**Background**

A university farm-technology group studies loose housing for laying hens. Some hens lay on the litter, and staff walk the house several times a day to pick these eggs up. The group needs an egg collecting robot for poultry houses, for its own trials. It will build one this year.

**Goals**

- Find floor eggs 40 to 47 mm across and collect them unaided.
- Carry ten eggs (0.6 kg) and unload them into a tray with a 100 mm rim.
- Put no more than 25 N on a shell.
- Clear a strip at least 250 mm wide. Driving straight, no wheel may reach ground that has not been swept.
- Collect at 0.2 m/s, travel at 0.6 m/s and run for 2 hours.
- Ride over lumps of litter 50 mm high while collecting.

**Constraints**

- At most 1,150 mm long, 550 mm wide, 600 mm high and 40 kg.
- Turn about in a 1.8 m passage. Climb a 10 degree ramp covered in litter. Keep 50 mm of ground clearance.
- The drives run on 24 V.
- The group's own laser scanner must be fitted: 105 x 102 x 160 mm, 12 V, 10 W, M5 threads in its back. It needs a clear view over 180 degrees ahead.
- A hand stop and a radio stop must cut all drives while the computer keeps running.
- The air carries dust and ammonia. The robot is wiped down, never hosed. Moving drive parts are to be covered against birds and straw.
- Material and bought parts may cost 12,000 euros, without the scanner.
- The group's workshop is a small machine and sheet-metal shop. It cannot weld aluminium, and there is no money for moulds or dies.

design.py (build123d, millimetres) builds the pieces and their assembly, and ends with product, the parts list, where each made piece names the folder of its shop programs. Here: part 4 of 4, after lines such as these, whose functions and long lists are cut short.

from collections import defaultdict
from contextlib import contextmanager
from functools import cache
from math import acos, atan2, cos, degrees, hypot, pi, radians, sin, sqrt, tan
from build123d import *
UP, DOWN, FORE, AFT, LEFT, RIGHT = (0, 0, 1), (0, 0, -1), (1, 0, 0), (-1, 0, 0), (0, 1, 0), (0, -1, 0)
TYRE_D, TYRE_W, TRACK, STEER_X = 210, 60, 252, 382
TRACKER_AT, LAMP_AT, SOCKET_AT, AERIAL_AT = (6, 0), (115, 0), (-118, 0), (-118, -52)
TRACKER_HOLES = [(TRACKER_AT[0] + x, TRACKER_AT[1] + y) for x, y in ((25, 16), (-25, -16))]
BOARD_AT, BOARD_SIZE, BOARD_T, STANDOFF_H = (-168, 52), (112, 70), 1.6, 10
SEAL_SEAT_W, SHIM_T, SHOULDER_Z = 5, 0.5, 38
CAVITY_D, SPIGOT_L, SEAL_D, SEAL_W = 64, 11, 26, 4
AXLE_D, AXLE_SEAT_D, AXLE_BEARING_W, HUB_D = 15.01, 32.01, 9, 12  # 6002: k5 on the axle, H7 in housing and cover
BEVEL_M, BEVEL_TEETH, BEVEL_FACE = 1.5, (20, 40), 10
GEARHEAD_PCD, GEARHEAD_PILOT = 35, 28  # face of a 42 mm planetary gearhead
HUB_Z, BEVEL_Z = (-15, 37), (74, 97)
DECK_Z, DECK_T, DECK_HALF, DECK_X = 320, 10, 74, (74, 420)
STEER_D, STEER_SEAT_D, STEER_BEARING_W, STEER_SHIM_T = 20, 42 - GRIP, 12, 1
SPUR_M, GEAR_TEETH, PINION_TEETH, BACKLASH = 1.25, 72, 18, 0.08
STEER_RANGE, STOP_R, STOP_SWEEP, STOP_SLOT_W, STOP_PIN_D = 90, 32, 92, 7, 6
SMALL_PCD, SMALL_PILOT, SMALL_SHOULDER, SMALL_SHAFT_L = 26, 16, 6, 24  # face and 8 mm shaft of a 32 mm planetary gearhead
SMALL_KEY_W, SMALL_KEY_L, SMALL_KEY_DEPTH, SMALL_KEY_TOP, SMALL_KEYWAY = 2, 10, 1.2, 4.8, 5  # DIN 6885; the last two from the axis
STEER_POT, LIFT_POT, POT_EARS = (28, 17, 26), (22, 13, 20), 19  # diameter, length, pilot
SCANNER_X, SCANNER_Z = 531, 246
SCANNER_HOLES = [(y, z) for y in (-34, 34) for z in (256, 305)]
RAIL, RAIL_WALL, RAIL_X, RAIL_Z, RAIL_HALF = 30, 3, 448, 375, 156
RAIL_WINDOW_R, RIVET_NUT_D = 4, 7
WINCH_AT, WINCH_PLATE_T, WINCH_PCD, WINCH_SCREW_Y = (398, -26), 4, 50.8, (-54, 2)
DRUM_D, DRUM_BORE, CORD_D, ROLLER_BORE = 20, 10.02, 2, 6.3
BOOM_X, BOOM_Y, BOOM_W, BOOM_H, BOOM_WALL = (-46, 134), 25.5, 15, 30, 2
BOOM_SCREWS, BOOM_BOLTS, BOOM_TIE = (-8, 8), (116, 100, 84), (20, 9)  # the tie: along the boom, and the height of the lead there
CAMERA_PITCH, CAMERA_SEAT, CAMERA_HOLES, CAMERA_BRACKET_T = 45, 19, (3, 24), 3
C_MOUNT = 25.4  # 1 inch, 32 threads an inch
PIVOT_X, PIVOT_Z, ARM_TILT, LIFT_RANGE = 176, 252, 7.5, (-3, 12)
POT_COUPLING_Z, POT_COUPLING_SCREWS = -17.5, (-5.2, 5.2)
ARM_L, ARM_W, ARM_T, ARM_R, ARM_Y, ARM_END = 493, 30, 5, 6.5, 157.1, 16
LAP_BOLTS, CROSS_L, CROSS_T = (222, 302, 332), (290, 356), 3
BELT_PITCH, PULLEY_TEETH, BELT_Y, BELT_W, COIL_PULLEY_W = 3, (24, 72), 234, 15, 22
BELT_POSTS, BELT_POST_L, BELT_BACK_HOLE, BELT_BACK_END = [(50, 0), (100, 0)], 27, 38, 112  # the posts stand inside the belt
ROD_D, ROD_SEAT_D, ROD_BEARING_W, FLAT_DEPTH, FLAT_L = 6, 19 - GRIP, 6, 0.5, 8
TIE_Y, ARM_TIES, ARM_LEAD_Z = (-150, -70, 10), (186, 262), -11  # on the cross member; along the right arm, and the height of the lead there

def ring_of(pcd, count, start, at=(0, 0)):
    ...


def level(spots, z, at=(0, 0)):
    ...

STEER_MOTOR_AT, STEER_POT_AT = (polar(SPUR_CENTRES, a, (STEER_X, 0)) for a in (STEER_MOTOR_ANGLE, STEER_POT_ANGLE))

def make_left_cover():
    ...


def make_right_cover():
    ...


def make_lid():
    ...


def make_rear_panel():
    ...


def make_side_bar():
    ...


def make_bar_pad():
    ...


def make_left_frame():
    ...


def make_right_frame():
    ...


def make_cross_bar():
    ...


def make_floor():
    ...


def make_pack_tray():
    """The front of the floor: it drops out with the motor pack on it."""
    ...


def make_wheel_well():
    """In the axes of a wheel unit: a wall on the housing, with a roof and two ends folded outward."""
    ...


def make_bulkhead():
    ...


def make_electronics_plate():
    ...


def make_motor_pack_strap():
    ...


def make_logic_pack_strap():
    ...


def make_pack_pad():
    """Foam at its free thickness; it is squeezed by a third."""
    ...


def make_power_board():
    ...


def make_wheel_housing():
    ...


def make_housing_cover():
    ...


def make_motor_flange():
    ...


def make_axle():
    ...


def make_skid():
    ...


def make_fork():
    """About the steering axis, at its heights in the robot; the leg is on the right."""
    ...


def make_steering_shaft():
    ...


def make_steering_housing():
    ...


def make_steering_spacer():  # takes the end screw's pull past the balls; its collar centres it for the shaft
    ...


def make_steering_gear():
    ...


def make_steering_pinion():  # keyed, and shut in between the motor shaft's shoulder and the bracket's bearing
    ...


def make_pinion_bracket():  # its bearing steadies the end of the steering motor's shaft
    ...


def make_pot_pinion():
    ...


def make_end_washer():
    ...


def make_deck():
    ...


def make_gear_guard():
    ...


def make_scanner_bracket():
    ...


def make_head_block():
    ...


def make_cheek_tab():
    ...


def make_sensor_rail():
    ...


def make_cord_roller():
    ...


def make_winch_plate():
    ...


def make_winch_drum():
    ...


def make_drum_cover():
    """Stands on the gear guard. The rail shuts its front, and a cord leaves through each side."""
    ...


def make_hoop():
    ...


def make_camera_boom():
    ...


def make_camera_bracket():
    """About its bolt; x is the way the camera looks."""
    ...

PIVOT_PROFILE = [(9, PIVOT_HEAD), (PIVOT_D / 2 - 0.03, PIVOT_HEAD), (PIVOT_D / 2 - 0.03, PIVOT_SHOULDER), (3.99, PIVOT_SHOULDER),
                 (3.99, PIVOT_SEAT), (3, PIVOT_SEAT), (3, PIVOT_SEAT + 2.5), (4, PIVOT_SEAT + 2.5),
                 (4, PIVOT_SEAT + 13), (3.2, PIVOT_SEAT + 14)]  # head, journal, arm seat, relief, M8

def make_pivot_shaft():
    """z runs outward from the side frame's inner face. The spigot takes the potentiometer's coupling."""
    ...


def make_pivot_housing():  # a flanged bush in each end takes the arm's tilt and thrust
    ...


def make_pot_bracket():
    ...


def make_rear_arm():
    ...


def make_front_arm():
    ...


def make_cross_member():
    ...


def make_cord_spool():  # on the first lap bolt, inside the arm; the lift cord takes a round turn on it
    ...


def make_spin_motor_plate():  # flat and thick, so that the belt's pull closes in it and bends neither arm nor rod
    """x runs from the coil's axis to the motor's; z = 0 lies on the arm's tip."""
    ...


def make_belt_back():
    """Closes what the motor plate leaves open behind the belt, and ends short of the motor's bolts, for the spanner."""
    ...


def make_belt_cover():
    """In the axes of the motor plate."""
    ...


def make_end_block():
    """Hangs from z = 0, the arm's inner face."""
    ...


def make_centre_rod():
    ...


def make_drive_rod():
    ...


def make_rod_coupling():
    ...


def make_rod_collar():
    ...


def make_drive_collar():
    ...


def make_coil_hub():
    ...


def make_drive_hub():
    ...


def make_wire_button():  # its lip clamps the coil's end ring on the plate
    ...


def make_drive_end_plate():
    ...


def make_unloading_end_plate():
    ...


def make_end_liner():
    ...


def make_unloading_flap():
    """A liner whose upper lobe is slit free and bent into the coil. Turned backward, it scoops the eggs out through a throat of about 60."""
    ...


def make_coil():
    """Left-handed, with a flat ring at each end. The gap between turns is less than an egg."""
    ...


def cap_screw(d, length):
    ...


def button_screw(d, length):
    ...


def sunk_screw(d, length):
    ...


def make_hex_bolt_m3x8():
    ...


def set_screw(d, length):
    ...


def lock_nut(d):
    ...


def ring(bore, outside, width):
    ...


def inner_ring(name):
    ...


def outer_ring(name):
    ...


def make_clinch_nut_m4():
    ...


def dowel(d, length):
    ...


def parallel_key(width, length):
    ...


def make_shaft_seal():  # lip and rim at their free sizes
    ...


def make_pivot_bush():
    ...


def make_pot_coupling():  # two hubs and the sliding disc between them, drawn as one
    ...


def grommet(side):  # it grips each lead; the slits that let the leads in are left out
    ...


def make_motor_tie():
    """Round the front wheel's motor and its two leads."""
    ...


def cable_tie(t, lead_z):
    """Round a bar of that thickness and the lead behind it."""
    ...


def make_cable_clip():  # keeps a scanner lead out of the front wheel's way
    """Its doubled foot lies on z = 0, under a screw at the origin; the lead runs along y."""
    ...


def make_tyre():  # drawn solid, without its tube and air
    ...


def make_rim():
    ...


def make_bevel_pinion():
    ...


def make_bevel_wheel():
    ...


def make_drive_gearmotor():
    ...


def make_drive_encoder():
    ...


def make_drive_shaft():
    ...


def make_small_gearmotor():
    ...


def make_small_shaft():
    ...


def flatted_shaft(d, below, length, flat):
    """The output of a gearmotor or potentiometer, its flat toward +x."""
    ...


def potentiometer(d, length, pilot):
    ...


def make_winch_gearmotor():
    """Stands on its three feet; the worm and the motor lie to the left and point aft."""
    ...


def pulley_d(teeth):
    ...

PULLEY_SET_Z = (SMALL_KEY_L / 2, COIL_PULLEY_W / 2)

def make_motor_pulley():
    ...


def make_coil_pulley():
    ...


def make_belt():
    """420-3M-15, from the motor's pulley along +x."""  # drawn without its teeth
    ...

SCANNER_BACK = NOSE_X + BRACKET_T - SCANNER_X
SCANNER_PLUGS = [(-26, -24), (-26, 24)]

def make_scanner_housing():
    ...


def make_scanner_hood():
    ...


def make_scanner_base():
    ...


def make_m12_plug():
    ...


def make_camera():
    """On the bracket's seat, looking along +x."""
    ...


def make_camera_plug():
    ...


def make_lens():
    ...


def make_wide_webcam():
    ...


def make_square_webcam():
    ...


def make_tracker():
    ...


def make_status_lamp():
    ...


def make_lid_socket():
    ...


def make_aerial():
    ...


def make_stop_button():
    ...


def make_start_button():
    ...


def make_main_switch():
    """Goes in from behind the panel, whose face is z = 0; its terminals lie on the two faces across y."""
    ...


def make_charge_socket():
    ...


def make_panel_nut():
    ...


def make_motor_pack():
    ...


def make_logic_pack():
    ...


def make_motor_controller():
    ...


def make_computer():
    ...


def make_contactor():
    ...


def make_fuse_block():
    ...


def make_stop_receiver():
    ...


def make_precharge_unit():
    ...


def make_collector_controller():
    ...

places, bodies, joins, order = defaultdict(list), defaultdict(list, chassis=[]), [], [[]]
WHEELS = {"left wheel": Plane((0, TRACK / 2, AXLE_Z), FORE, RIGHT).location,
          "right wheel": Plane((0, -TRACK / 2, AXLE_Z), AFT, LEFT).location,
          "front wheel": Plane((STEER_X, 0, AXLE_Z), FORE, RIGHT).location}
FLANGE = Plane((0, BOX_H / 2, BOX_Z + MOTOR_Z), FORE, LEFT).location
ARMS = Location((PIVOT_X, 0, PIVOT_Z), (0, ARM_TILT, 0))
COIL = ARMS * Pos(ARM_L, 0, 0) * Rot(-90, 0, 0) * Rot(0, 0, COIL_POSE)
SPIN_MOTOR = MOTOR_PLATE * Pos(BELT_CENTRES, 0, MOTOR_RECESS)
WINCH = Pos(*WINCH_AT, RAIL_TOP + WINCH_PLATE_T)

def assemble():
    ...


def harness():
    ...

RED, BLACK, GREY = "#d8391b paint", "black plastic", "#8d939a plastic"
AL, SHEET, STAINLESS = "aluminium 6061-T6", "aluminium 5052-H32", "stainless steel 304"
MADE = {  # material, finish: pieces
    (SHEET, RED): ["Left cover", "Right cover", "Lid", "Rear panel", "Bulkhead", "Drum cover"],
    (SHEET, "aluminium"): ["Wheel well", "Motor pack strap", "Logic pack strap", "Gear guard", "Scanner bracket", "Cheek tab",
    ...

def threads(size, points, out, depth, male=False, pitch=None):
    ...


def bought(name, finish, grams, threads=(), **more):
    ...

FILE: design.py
def catalogue():
    drive = "brushed DC motor 24 V 150 W with 42 mm planetary gearhead 43:1 and 500-line encoder"
    small = "brushed DC motor 24 V 20 W with heavy-duty 32 mm planetary gearhead 51:1, keyed 8 mm shaft, 200 N radial at 10 mm"
    winch = "brushed DC motor 24 V 25 W with self-locking worm gear, 40 rpm, 1.5 N m"
    steer_pot, lift_pot = (f"flanged potentiometer 5 kOhm, {travel}, IP65" for travel in ("3 turns", "45 deg of track"))
    wheel = "pneumatic wheel 2.50-4, 210 x 60, keyed 12 mm hub"
    scanner = "2D laser scanner 270 deg, 20 m, Ethernet, 12 V 10 W, IP67"
    camera = "monochrome USB 3 camera 1920 x 1200, 5 V 2 W, with locking plug"
    lens = "C-mount lens 5 mm with blue band-pass filter"
    barrel = threads(22, [(0, 0, 0)], UP, 12, True, 1)
    scanner_holes = [(SCANNER_BACK, y, z - SCANNER_Z) for y, z in SCANNER_HOLES]
    set_threads = [threads(4, [(SMALL_KEYWAY, 0, z)], AFT, pulley_d(n) / 2 - SMALL_KEYWAY) for n, z in zip(PULLEY_TEETH, PULLEY_SET_Z)]
    pieces = {
        "Drive gearmotor": bought(drive, "blackened steel", 880, threads(4, level(ring_of(GEARHEAD_PCD, 4, 45), 0), UP, 10)),
        "Drive encoder": bought(drive, BLACK, 25),
        "Drive gearmotor shaft": bought(drive, "steel", 34, threads(5, [(0, 0, 23.3)], UP, 12)),
        "Small gearmotor": bought(small, "#1c2129 paint", 390, threads(3, level(ring_of(SMALL_PCD, 4, 45), 0), UP, 7)),
        "Small gearmotor shaft": bought(small, "steel", 15),
        "Winch gearmotor": bought(winch, "#7c8084 paint", 780, threads(6, level(ring_of(WINCH_PCD, 3, 180), 0), DOWN, 12)),
        "Winch gearmotor shaft": bought(winch, "steel", 32),
        "Steering potentiometer": bought(steer_pot, BLACK, 26),
        "Steering potentiometer shaft": bought(steer_pot, "steel", 6),
        "Lift potentiometer": bought(lift_pot, BLACK, 26),
        "Lift potentiometer shaft": bought(lift_pot, "steel", 3),
        "Bevel pinion": bought("straight bevel gear, module 1.5, 20 teeth, bore 12 with keyway", "steel", 55, material="steel C45"),
        "Bevel wheel": bought("straight bevel gear, module 1.5, 40 teeth, bore 15 with keyway", "steel", 180, material="steel C45"),
        "Tyre": bought(wheel, "black rubber", 480, material="rubber NR"),
        "Rim": bought(wheel, "aluminium", 420, material=AL),
        "Pot coupling": bought("Oldham coupling 13 x 16, bores 6", "aluminium", 5, threads(3, [(6.5, 0, z) for z in POT_COUPLING_SCREWS], FORE, 3.5)),
        "Motor pulley": bought("toothed pulley HTD 3M, 24 teeth, flanged, bore 8 with keyway", "aluminium", 17, set_threads[0]),
        "Coil pulley": bought("toothed pulley HTD 3M, 72 teeth, bore 8 with keyway", "aluminium", 205, set_threads[1]),
        "Belt": bought("toothed belt HTD 420-3M-15", "black rubber", 15, material="rubber CR"),
        "Shaft seal": bought("lip seal 15 x 26 x 4", "black rubber", 3, material="rubber NBR"),
        "Pivot bush": bought("flanged polymer bush 12 x 14 x 7", "dark grey plastic", 1, material="PA6"),
        **{name: bought("split multi-cable grommet for a 32 mm hole in 2 mm sheet", "black rubber", 9, material="rubber EPDM")
           for name in ("Left grommet", "Right grommet")},
        **{name: bought("cable tie 4 mm", BLACK, 0.5, material="PA6", flexible=True) for name in ("Cable tie", "Arm tie", "Motor tie")},
        **{name: bought("cable tie 4 mm, natural", "white plastic", 0.5, material="PA6", flexible=True) for name in ("Rear arm tie", "Boom tie")},
        "Cable clip": bought("P-clip for 5 mm cable, 10 wide, hole 5.3", "stainless steel", 1.3, material=STAINLESS),
        "Scanner housing": bought(scanner, "#b9bcb9 paint", 760, threads(5, scanner_holes[1::2], AFT, 10)),
        "Scanner hood": bought(scanner, BLACK, 160),
        "Scanner base": bought(scanner, "black paint", 180, threads(5, scanner_holes[::2], AFT, 10) + threads(12, level(SCANNER_PLUGS, -8), DOWN, 8, True, 1)),
        "M12 plug": bought("M12 cable plug, keyed", "#2f5a48 plastic", 18, threads(12, [(0, 0, 0)], UP, 6, pitch=1)),
        "Camera": bought(camera, "#2478c8 paint", 65, threads(3, [(x, 0, 0) for x in CAMERA_HOLES], DOWN, 5) + threads(C_MOUNT, [(35, 0, 14.5)], FORE, 5, pitch=0.794)),
        "Camera plug": bought(camera, "#3f93e0 plastic", 15),
        "Lens": bought(lens, "black paint", 140, threads(C_MOUNT, [(0, 0, 0)], UP, 4, True, 0.794)),
        "Square webcam": bought("USB webcam 720p with spring clip, square head", BLACK, 90),
        "Wide webcam": bought("USB webcam 720p with spring clip, wide head", BLACK, 75),
        "Tracker": bought("inertial motion tracker, USB, 0.5 W", "#d9541e paint", 55, threads(3, level(TRACKER_HOLES, 0, [-v for v in TRACKER_AT]), DOWN, 6)),
        "Status lamp": bought("signal lamp 12 V 1 W, 22 mm panel mount", "#b8567c plastic", 35, barrel),
        "Lid socket": bought("sealed USB panel socket with its plug, 22 mm", BLACK, 30, barrel),
        "Aerial": bought("puck aerial for Wi-Fi and 868 MHz, two leads, 22 mm panel mount", BLACK, 25, barrel),
        "Stop button": bought("emergency stop button, latching, normally closed, 24 V 3 A, 22 mm", "red plastic", 45, barrel),
        "Start button": bought("push button, normally open, 24 V 3 A, 22 mm", "green plastic", 35, barrel),
        "Main switch": bought("cam switch, run-off-charge, two poles, 24 V 50 A, 22 mm", BLACK, 160, threads(22, [(0, 0, 8)], UP, 8, True, 1)),
        "Charge socket": bought("charge socket, four poles, 10 A, with cap, 22 mm", BLACK, 30, barrel),
        "Panel nut": bought("panel nut M22 x 1", BLACK, 2, threads(22, [(0, 0, 4)], UP, 4, pitch=1)),
        "Motor pack": bought("LiFePO4 battery pack 24 V 10 Ah with protection board, thermistor and 40 A fuse", "dark grey plastic", 2500),
        "Logic pack": bought("LiFePO4 battery pack 12 V 10 Ah with protection board, thermistor and 10 A fuse", "dark grey plastic", 1250),
        "Motor controller": bought("two-channel brushed motor controller 24 V 2 x 40 A with encoder and analogue inputs", "#2c6b45 paint", 330),
        "Collector controller": bought("two-channel brushed motor controller 24 V 2 x 15 A in a case", "#dcdde0 paint", 130),
        "Computer": bought("fanless industrial computer 12 V 35 W", "dark grey paint", 1200),
        "Contactor": bought("DC contactor 48 V 50 A with mirror contact, coil 12 V 3 W", BLACK, 190),
        "Precharge unit": bought("precharge unit 24 V with 22 Ohm resistor and contactor output, control 12 V 1 W", GREY, 70),
        "Fuse block": bought("fuse block with minus bar and four separate ways, blade fuses 25 A, 25 A, 10 A and 10 A", BLACK, 70),
        "Stop receiver": bought("radio stop receiver 868 MHz, 12 V 0.5 W, with relay contact and aerial socket", GREY, 45),
        "Wide washer M5": bought("washer ISO 7093 5.3 x 15 x 1.2", "steel", 1.5),
        "Rivet nut M5": bought("flush blind rivet nut M5", "zinc steel", 1.3, threads(5, [(0, 0, 9)], UP, 9)),
        "Boom spacer": bought("spacer sleeve 4.3 x 8 x 11", "aluminium", 1),
        "Cover spacer": bought(f"spacer sleeve 4.3 x 8 x {BELT_POST_L}", "aluminium", 2.6),
        "Roller sleeve": bought("spacer sleeve 4.3 x 6 x 24", "stainless steel", 2.6),
        "Bearing shim": bought("shim ring 26 x 32 x 0.5", "steel", 1),
        "Hub shim": bought("shim ring DIN 988 12 x 18 x 1", "steel", 1),
        "Steering shim": bought("shim ring DIN 988 20 x 28 x 1", "steel", 2.4),
        "Standoff": {"bought": f"STANDOFF M3x{STANDOFF_H}"},
        "Clip screw, thread lock": {"bought": "ISO7380 M4x8", "finish": "stainless steel"},
    }
    standards = {"Cap screw": "ISO4762", "Button screw": "ISO7380", "Sunk screw": "ISO10642", "Set screw": "ISO4026", "Lock nut": "ISO10511",
                 "Hex bolt": "ISO4017", "Washer": "ISO7089", "Dowel": "ISO2338", "Clinch nut": "CLINCH"}
    for name in places:
        kind, _, size = name.rpartition(" ")
        if kind in standards:
            pieces[name] = {"bought": f"{standards[kind]} {size}", **({"finish": "stainless steel"} if "screw" in kind or "bolt" in kind else {})}
        elif kind == "Key":
            pieces[name] = {"bought": f"parallel key DIN 6885 A {size.split('x')[0]}x{size}", "finish": "steel", "material": "steel C45"}
        elif name.endswith(" ring"):
            pieces[name] = {"bought": "BEARING " + name.split()[1]}
    for (material, finish), names in MADE.items():
        pieces.update({name: {"folder": name.lower().replace(" ", "_"), "material": material, "finish": finish} for name in names})
    pieces["Unloading flap"]["flexible"] = True
    pieces["Axle"]["threads"] = threads(10, [(0, 0, -17)], UP, 13, True)
    pieces["Pivot shaft"]["threads"] = threads(8, [(0, 0, PIVOT_PROFILE[-1][1])], UP, 11.5, True)
    return pieces


def hinge(name, on, moves, at, axis, **more):
    return {"name": name, "type": "hinge", "on": on, "moves": moves, "at": list(at), "axis": list(axis), **more}


if __name__ == "__main__":
    assemble()
    assembly = Compound(children=[
        *[at * make_floor() for at in places["Floor"]],  # Floor
        *[at * make_cross_bar() for at in places["Cross bar"]],  # Cross bar
        *[at * make_wheel_housing() for at in places["Wheel housing"]],  # Wheel housing
        *[at * make_axle() for at in places["Axle"]],  # Axle
        *[at * make_bevel_wheel() for at in places["Bevel wheel"]],  # Bevel wheel
        *[at * outer_ring("6002") for at in places["Bearing 6002 outer ring"]],  # Bearing 6002 outer ring
        *[at * inner_ring("6002") for at in places["Bearing 6002 inner ring"]],  # Bearing 6002 inner ring
        *[at * make_shaft_seal() for at in places["Shaft seal"]],  # Shaft seal
        *[at * make_housing_cover() for at in places["Housing cover"]],  # Housing cover
        *[at * ring(SEAL_D, 31.8, SHIM_T) for at in places["Bearing shim"]],  # Bearing shim
        *[at * make_drive_gearmotor() for at in places["Drive gearmotor"]],  # Drive gearmotor
        *[at * make_drive_encoder() for at in places["Drive encoder"]],  # Drive encoder
        *[at * make_drive_shaft() for at in places["Drive gearmotor shaft"]],  # Drive gearmotor shaft
        *[at * make_motor_flange() for at in places["Motor flange"]],  # Motor flange
        *[at * make_bevel_pinion() for at in places["Bevel pinion"]],  # Bevel pinion
        *[at * make_wheel_well() for at in places["Wheel well"]],  # Wheel well
        *[at * make_electronics_plate() for at in places["Electronics plate"]],  # Electronics plate
        *[at * ring(3, 4.2, STANDOFF_H) for at in places["Standoff"]],  # Standoff
        *[at * make_motor_controller() for at in places["Motor controller"]],  # Motor controller
        *[at * make_computer() for at in places["Computer"]],  # Computer
        *[at * make_contactor() for at in places["Contactor"]],  # Contactor
        *[at * make_fuse_block() for at in places["Fuse block"]],  # Fuse block
        *[at * make_stop_receiver() for at in places["Stop receiver"]],  # Stop receiver
        *[at * make_precharge_unit() for at in places["Precharge unit"]],  # Precharge unit
        *[at * make_power_board() for at in places["Power board"]],  # Power board
        *[at * make_left_frame() for at in places["Left frame"]],  # Left frame
        *[at * make_pivot_housing() for at in places["Pivot housing"]],  # Pivot housing
        *[at * make_pivot_bush() for at in places["Pivot bush"]],  # Pivot bush
        *[at * make_pivot_shaft() for at in places["Pivot shaft"]],  # Pivot shaft
        *[at * make_pot_bracket() for at in places["Pot bracket"]],  # Pot bracket
        *[at * potentiometer(*LIFT_POT) for at in places["Lift potentiometer"]],  # Lift potentiometer
        *[at * flatted_shaft(ROD_D, 7.5, 8, FLAT_DEPTH) for at in places["Lift potentiometer shaft"]],  # Lift potentiometer shaft
        *[at * make_pot_coupling() for at in places["Pot coupling"]],  # Pot coupling
        *[at * make_right_frame() for at in places["Right frame"]],  # Right frame
        *[at * make_bulkhead() for at in places["Bulkhead"]],  # Bulkhead
        *[at * grommet(1) for at in places["Left grommet"]],  # Left grommet
        *[at * grommet(-1) for at in places["Right grommet"]],  # Right grommet
        *[at * make_deck() for at in places["Deck"]],  # Deck
        *[at * make_steering_housing() for at in places["Steering housing"]],  # Steering housing
        *[at * outer_ring("6004") for at in places["Bearing 6004 outer ring"]],  # Bearing 6004 outer ring
        *[at * inner_ring("6004") for at in places["Bearing 6004 inner ring"]],  # Bearing 6004 inner ring
        *[at * make_steering_spacer() for at in places["Steering spacer"]],  # Steering spacer
        *[at * make_small_gearmotor() for at in places["Small gearmotor"]],  # Small gearmotor
        *[at * make_small_shaft() for at in places["Small gearmotor shaft"]],  # Small gearmotor shaft
        *[at * make_steering_pinion() for at in places["Steering pinion"]],  # Steering pinion
        *[at * potentiometer(*STEER_POT) for at in places["Steering potentiometer"]],  # Steering potentiometer
        *[at * flatted_shaft(ROD_D, 7.5, 20, FLAT_DEPTH) for at in places["Steering potentiometer shaft"]],  # Steering potentiometer shaft
        *[at * make_pot_pinion() for at in places["Pot pinion"]],  # Pot pinion
        *[at * make_fork() for at in places["Fork"]],  # Fork
        *[at * make_steering_shaft() for at in places["Steering shaft"]],  # Steering shaft
        *[at * make_skid() for at in places["Skid"]],  # Skid
        *[at * ring(HUB_D, 18, SHOULDER_Z - HUB_Z[1]) for at in places["Hub shim"]],  # Hub shim
        *[at * make_rim() for at in places["Rim"]],  # Rim
        *[at * make_tyre() for at in places["Tyre"]],  # Tyre
        *[at * make_motor_tie() for at in places["Motor tie"]],  # Motor tie
        *[at * ring(STEER_D + 0.1, 28, STEER_SHIM_T) for at in places["Steering shim"]],  # Steering shim
        *[at * make_steering_gear() for at in places["Steering gear"]],  # Steering gear
        *[at * make_end_washer() for at in places["End washer"]],  # End washer
        *[at * make_pinion_bracket() for at in places["Pinion bracket"]],  # Pinion bracket
        *[at * make_gear_guard() for at in places["Gear guard"]],  # Gear guard
        *[at * make_drum_cover() for at in places["Drum cover"]],  # Drum cover
        *[at * make_cable_clip() for at in places["Cable clip"]],  # Cable clip
        *[at * button_screw(4, 8) for at in places["Clip screw, thread lock"]],  # Clip screw, thread lock
        *[at * make_collector_controller() for at in places["Collector controller"]],  # Collector controller
        *[at * make_scanner_bracket() for at in places["Scanner bracket"]],  # Scanner bracket
        *[at * make_head_block() for at in places["Head block"]],  # Head block
        *[at * make_scanner_base() for at in places["Scanner base"]],  # Scanner base
        *[at * make_scanner_housing() for at in places["Scanner housing"]],  # Scanner housing
        *[at * make_scanner_hood() for at in places["Scanner hood"]],  # Scanner hood
        *[at * make_cheek_tab() for at in places["Cheek tab"]],  # Cheek tab
        *[at * make_m12_plug() for at in places["M12 plug"]],  # M12 plug
        *[at * make_sensor_rail() for at in places["Sensor rail"]],  # Sensor rail
        *[at * ring(4.3, 6, RAIL - 2 * RAIL_WALL) for at in places["Roller sleeve"]],  # Roller sleeve
        *[at * make_cord_roller() for at in places["Cord roller"]],  # Cord roller
        *[at * make_winch_plate() for at in places["Winch plate"]],  # Winch plate
        *[at * make_winch_gearmotor() for at in places["Winch gearmotor"]],  # Winch gearmotor
        *[at * flatted_shaft(10, 17.5, 37, 1) for at in places["Winch gearmotor shaft"]],  # Winch gearmotor shaft
        *[at * make_winch_drum() for at in places["Winch drum"]],  # Winch drum
        *[at * make_square_webcam() for at in places["Square webcam"]],  # Square webcam
        *[at * make_wide_webcam() for at in places["Wide webcam"]],  # Wide webcam
        *[at * make_hoop() for at in places["Hoop"]],  # Hoop

        *[at * make_camera_boom() for at in places["Camera boom"]],  # Camera boom
        *[at * ring(4.3, 8, BOOM_W - 2 * BOOM_WALL) for at in places["Boom spacer"]],  # Boom spacer
        *[at * make_camera_bracket() for at in places["Camera bracket"]],  # Camera bracket
        *[at * make_camera() for at in places["Camera"]],  # Camera
        *[at * make_camera_plug() for at in places["Camera plug"]],  # Camera plug
        *[at * make_lens() for at in places["Lens"]],  # Lens
        *[at * cable_tie(BOOM_W, BOOM_TIE[1]) for at in places["Boom tie"]],  # Boom tie
        *[at * make_pack_tray() for at in places["Pack tray"]],  # Pack tray
        *[at * make_motor_pack() for at in places["Motor pack"]],  # Motor pack
        *[at * make_motor_pack_strap() for at in places["Motor pack strap"]],  # Motor pack strap
        *[at * make_pack_pad() for at in places["Pack pad"]],  # Pack pad
        *[at * make_logic_pack() for at in places["Logic pack"]],  # Logic pack
        *[at * make_logic_pack_strap() for at in places["Logic pack strap"]],  # Logic pack strap
        *[at * make_rear_panel() for at in places["Rear panel"]],  # Rear panel
        *[at * make_stop_button() for at in places["Stop button"]],  # Stop button
        *[at * make_start_button() for at in places["Start button"]],  # Start button
        *[at * make_main_switch() for at in places["Main switch"]],  # Main switch
        *[at * make_charge_socket() for at in places["Charge socket"]],  # Charge socket
        *[at * make_left_cover() for at in places["Left cover"]],  # Left cover
        *[at * make_side_bar() for at in places["Side bar"]],  # Side bar
        *[at * make_bar_pad() for at in places["Bar pad"]],  # Bar pad
        *[at * make_right_cover() for at in places["Right cover"]],  # Right cover
        *[at * make_front_arm() for at in places["Front arm"]],  # Front arm
        *[at * make_end_block() for at in places["End block"]],  # End block
        *[at * outer_ring("626") for at in places["Bearing 626 outer ring"]],  # Bearing 626 outer ring
        *[at * inner_ring("626") for at in places["Bearing 626 inner ring"]],  # Bearing 626 inner ring
        *[at * make_rear_arm() for at in places["Rear arm"]],  # Rear arm
        *[at * make_cord_spool() for at in places["Cord spool"]],  # Cord spool
        *[at * make_cross_member() for at in places["Cross member"]],  # Cross member
        *[at * make_coil() for at in places["Coil"]],  # Coil
        *[at * make_unloading_end_plate() for at in places["Unloading end plate"]],  # Unloading end plate
        *[at * make_coil_hub() for at in places["Coil hub"]],  # Coil hub
        *[at * make_unloading_flap() for at in places["Unloading flap"]],  # Unloading flap
        *[at * make_wire_button() for at in places["Wire button"]],  # Wire button
        *[at * make_drive_end_plate() for at in places["Drive end plate"]],  # Drive end plate
        *[at * make_drive_hub() for at in places["Drive hub"]],  # Drive hub
        *[at * make_end_liner() for at in places["End liner"]],  # End liner
        *[at * make_centre_rod() for at in places["Centre rod"]],  # Centre rod
        *[at * make_rod_coupling() for at in places["Rod coupling"]],  # Rod coupling
        *[at * make_drive_rod() for at in places["Drive rod"]],  # Drive rod
        *[at * make_rod_collar() for at in places["Rod collar"]],  # Rod collar
        *[at * make_drive_collar() for at in places["Drive collar"]],  # Drive collar
        *[at * outer_ring("698") for at in places["Bearing 698 outer ring"]],  # Bearing 698 outer ring
        *[at * inner_ring("698") for at in places["Bearing 698 inner ring"]],  # Bearing 698 inner ring
        *[at * make_spin_motor_plate() for at in places["Spin motor plate"]],  # Spin motor plate
        *[at * make_coil_pulley() for at in places["Coil pulley"]],  # Coil pulley
        *[at * make_motor_pulley() for at in places["Motor pulley"]],  # Motor pulley
        *[at * make_belt() for at in places["Belt"]],  # Belt
        *[at * make_belt_back() for at in places["Belt back"]],  # Belt back
        *[at * ring(4.3, 8, BELT_POST_L) for at in places["Cover spacer"]],  # Cover spacer
        *[at * make_belt_cover() for at in places["Belt cover"]],  # Belt cover
        *[at * cable_tie(CROSS_T, 0) for at in places["Cable tie"]],  # Cable tie
        *[at * cable_tie(ARM_T, -ARM_LEAD_Z) for at in places["Rear arm tie"]],  # Rear arm tie
        *[at * cable_tie(2 * ARM_T, -ARM_LEAD_Z) for at in places["Arm tie"]],  # Arm tie
        *[at * make_lid() for at in places["Lid"]],  # Lid
        *[at * make_tracker() for at in places["Tracker"]],  # Tracker
        *[at * make_status_lamp() for at in places["Status lamp"]],  # Status lamp
        *[at * make_lid_socket() for at in places["Lid socket"]],  # Lid socket
        *[at * make_aerial() for at in places["Aerial"]],  # Aerial
        *[at * button_screw(3, 5) for at in places["Button screw M3x5"]],  # Button screw M3x5
        *[at * button_screw(3, 6) for at in places["Button screw M3x6"]],  # Button screw M3x6
        *[at * button_screw(3, 8) for at in places["Button screw M3x8"]],  # Button screw M3x8
        *[at * button_screw(4, 10) for at in places["Button screw M4x10"]],  # Button screw M4x10
        *[at * button_screw(4, 16) for at in places["Button screw M4x16"]],  # Button screw M4x16
        *[at * button_screw(4, 20) for at in places["Button screw M4x20"]],  # Button screw M4x20
        *[at * button_screw(4, 25) for at in places["Button screw M4x25"]],  # Button screw M4x25
        *[at * button_screw(4, 35) for at in places["Button screw M4x35"]],  # Button screw M4x35
        *[at * button_screw(4, 6) for at in places["Button screw M4x6"]],  # Button screw M4x6
        *[at * button_screw(4, 8) for at in places["Button screw M4x8"]],  # Button screw M4x8
        *[at * button_screw(5, 10) for at in places["Button screw M5x10"]],  # Button screw M5x10
        *[at * button_screw(5, 12) for at in places["Button screw M5x12"]],  # Button screw M5x12
        *[at * button_screw(5, 16) for at in places["Button screw M5x16"]],  # Button screw M5x16
        *[at * button_screw(5, 20) for at in places["Button screw M5x20"]],  # Button screw M5x20
        *[at * button_screw(5, 30) for at in places["Button screw M5x30"]],  # Button screw M5x30
        *[at * button_screw(6, 12) for at in places["Button screw M6x12"]],  # Button screw M6x12
        *[at * button_screw(6, 16) for at in places["Button screw M6x16"]],  # Button screw M6x16
        *[at * cap_screw(4, 12) for at in places["Cap screw M4x12"]],  # Cap screw M4x12
        *[at * cap_screw(5, 20) for at in places["Cap screw M5x20"]],  # Cap screw M5x20
        *[at * cap_screw(5, 25) for at in places["Cap screw M5x25"]],  # Cap screw M5x25
        *[at * cap_screw(6, 45) for at in places["Cap screw M6x45"]],  # Cap screw M6x45
        *[at * make_clinch_nut_m4() for at in places["Clinch nut M4"]],  # Clinch nut M4
        *[at * dowel(4, 16) for at in places["Dowel 4x16"]],  # Dowel 4x16
        *[at * dowel(6, 18) for at in places["Dowel 6x18"]],  # Dowel 6x18
        *[at * make_hex_bolt_m3x8() for at in places["Hex bolt M3x8"]],  # Hex bolt M3x8
        *[at * parallel_key(2, 14) for at in places["Key 2x14"]],  # Key 2x14
        *[at * parallel_key(2, 20) for at in places["Key 2x20"]],  # Key 2x20
        *[at * parallel_key(4, 32) for at in places["Key 4x32"]],  # Key 4x32
        *[at * parallel_key(5, 16) for at in places["Key 5x16"]],  # Key 5x16
        *[at * parallel_key(6, 16) for at in places["Key 6x16"]],  # Key 6x16
        *[at * lock_nut(10) for at in places["Lock nut M10"]],  # Lock nut M10
        *[at * lock_nut(3) for at in places["Lock nut M3"]],  # Lock nut M3
        *[at * lock_nut(4) for at in places["Lock nut M4"]],  # Lock nut M4
        *[at * lock_nut(5) for at in places["Lock nut M5"]],  # Lock nut M5
        *[at * lock_nut(8) for at in places["Lock nut M8"]],  # Lock nut M8
        *[at * make_panel_nut() for at in places["Panel nut"]],  # Panel nut
        *[at * ring(5, RIVET_NUT_D, 9) for at in places["Rivet nut M5"]],  # Rivet nut M5
        *[at * set_screw(3, 4) for at in places["Set screw M3x4"]],  # Set screw M3x4
        *[at * set_screw(4, 4) for at in places["Set screw M4x4"]],  # Set screw M4x4
        *[at * set_screw(4, 5) for at in places["Set screw M4x5"]],  # Set screw M4x5
        *[at * set_screw(5, 6) for at in places["Set screw M5x6"]],  # Set screw M5x6
        *[at * sunk_screw(3, 10) for at in places["Sunk screw M3x10"]],  # Sunk screw M3x10
        *[at * sunk_screw(4, 12) for at in places["Sunk screw M4x12"]],  # Sunk screw M4x12
        *[at * sunk_screw(4, 16) for at in places["Sunk screw M4x16"]],  # Sunk screw M4x16
        *[at * sunk_screw(4, 8) for at in places["Sunk screw M4x8"]],  # Sunk screw M4x8
        *[at * sunk_screw(5, 16) for at in places["Sunk screw M5x16"]],  # Sunk screw M5x16
        *[at * sunk_screw(5, 20) for at in places["Sunk screw M5x20"]],  # Sunk screw M5x20
        *[at * sunk_screw(6, 16) for at in places["Sunk screw M6x16"]],  # Sunk screw M6x16
        *[at * ring(10.5, 20, 2) for at in places["Washer M10"]],  # Washer M10
        *[at * ring(4.3, 9, 0.8) for at in places["Washer M4"]],  # Washer M4
        *[at * ring(8.4, 16, 1.6) for at in places["Washer M8"]],  # Washer M8
        *[at * ring(5.3, 15, 1.2) for at in places["Wide washer M5"]],  # Wide washer M5
    ])

    # The cord shortens by 4 mm for each degree of lift.
    winch_ratio = 4 / radians((DRUM_D + CORD_D) / 2)
    carriers = dict(zip(WHEELS, ("chassis", "chassis", "fork")))
    product = {
        "name": "PoultryBot floor-egg collecting robot",
        "yearly": 1,  # a university's research prototype
        "pieces": catalogue(),
        "bodies": bodies,
        "joins": joins,  # screws in tapped holes and all set screws get medium threadlocker; the gear rooms and the steering gears are greased
        "joints": [
            hinge("steer", "chassis", "fork", (STEER_X, 0, DECK_Z), UP, range=[-STEER_RANGE, STEER_RANGE]),
            hinge("steering pinion", "chassis", "steering pinion", (*STEER_MOTOR_AT, DECK_Z), UP),
            hinge("pot pinion", "chassis", "pot pinion", (*STEER_POT_AT, DECK_Z), UP),
            *(hinge(w, carriers[w], w, at.position, LEFT) for w, at in WHEELS.items()),
            *(hinge(w + " motor", carriers[w], w + " motor", (at * FLANGE).position, UP) for w, at in WHEELS.items()),
            hinge("lift", "chassis", "arms", ARMS.position, LEFT, range=LIFT_RANGE, holds_by=["Winch gearmotor-1", "Winch gearmotor shaft-1"]),  # its worm
            hinge("winch", "chassis", "winch drum", WINCH.position, UP),
            hinge("spin", "arms", "coil", COIL.position, LEFT),
            hinge("motor pulley", "arms", "motor pulley", SPIN_MOTOR.position, LEFT),
        ],
        "couples": [
            *({"follows": w + " motor", "drive": w, "ratio": sign * BEVEL_TEETH[1] / BEVEL_TEETH[0], "between": [f"Bevel pinion-{k}", f"Bevel wheel-{k}"]}
              for k, (w, sign) in enumerate(zip(WHEELS, (1, -1, 1)), 1)),
            *({"follows": name, "drive": "steer", "ratio": -GEAR_TEETH / PINION_TEETH, "between": [name.capitalize() + "-1", "Steering gear-1"]}
              for name in ("steering pinion", "pot pinion")),
            # Two cords that only pull: the arms sink by their weight and ride up over the litter. The ratio is the mean one
            {"follows": "winch", "drive": "lift", "ratio": round(winch_ratio, 1), "cable": True},
            {"follows": "motor pulley", "drive": "spin", "between": ["Motor pulley-1", "Coil pulley-1"], "belt": "Belt-1"},
        ],
        "drives": [
            # 0.177 N m x 43 x 2 x 0.68; the peak is the gearhead's
            *({"joint": w, "by": [f"Drive gearmotor-{k}", f"Drive gearmotor shaft-{k}"], "rated": 10, "peak": 20, "speed": 480} for k, w in enumerate(WHEELS, 1)),
            # 0.044 N m x 51 x 0.7, then 4:1 and 3:1; the controller's current limit keeps the coil's drive to 4 N m
            {"joint": "steer", "by": ["Small gearmotor-1", "Small gearmotor shaft-1"], "rated": 6, "peak": 14, "speed": 90},
            {"joint": "spin", "by": ["Small gearmotor-2", "Small gearmotor shaft-2"], "rated": 3, "peak": 4, "speed": 170},
            # 1.5 N m x 21 x 0.75; the worm holds it
            {"joint": "lift", "by": ["Winch gearmotor-1", "Winch gearmotor shaft-1"], "rated": 23, "peak": 45, "speed": 10},
        ],
        "tools": [{"on": "Coil-1", "at": list(COIL.position), "payload_kg": 0.6}],
        "rolls": {"along": FORE, "wheels": [["front wheel", "Tyre-1"], ["left wheel", "Tyre-2"], ["right wheel", "Tyre-3"]]},
        # 24 V, motor pack, 40 A, 6 mm2: main switch > contactor > fuse block > left and right controller (25 A, 4 mm2 each), collector controller (10 A, 1 mm2).
        #   The minus leads come back through the fuse block's minus bar; the frame carries no current.
        #   The precharge unit lies across the contactor (4 mm2): it fills the controllers' capacitors with 1.2 A at most, and only then closes it.
        #   Left controller: left wheel motor and encoder; steering motor and its potentiometer.
        #   Right controller: right and front wheel motors and their encoders. Wheel motors take 6 A, 12 A at their peak.
        #   Collector controller: winch motor, spin motor, lift potentiometer. No axis has a brake.
        # 12 V, logic pack, 10 A, 1 mm2: main switch > power board > computer (5 A), scanner (2 A), stop chain (1 A).
        #   Stop chain: stop button > radio stop > relay > precharge unit, contactor coil, status lamp and an input of the computer.
        #   Either stop drops the relay and cuts all drives; the computer stays on, and cancels its commands.
        #   The relay holds itself. Only the start button pulls it in, through the contactor's mirror contact: so not if that has welded.
        #   The radio stop has its own lead to the aerial on the lid.
        # Charging, 5 A for each pack: the main switch parts both packs from the robot at "off", and joins them to the charge socket only at "charge".
        #   24 V: switch > 6 mm2 > the fuse block's fourth way (10 A) > 1 mm2 > socket. 12 V: switch > 1 mm2 > socket, behind the pack's 10 A.
        # 5 V, computer's USB: camera, webcams, motion tracker. The controllers hang on its serial ports, the scanner on Ethernet.
        "cables": harness(),  # the 4 and 6 mm2 leads are single cores; each of the others is drawn as one strand with all its cores in it
        "order": order[0],
        "show": [
            {"move": {"steer": 45}, "seconds": 0.6},
            {"move": {"steer": -45}, "seconds": 1},
            {"move": {"steer": 0}, "seconds": 0.5},
            {"move": {"roll": 250, "lift": LIFT_RANGE[1]}, "seconds": 1.3},
            {"move": {"roll": 620, "spin": 255}, "seconds": 1.5, "steady": True},
            {"move": {"lift": 0}, "seconds": 1.2},
            {"move": {"spin": 60}, "seconds": 1.2},
        ],
        "spec": {"grams": 35000,
                 "volts": 24, "run_hours": 2},
    }
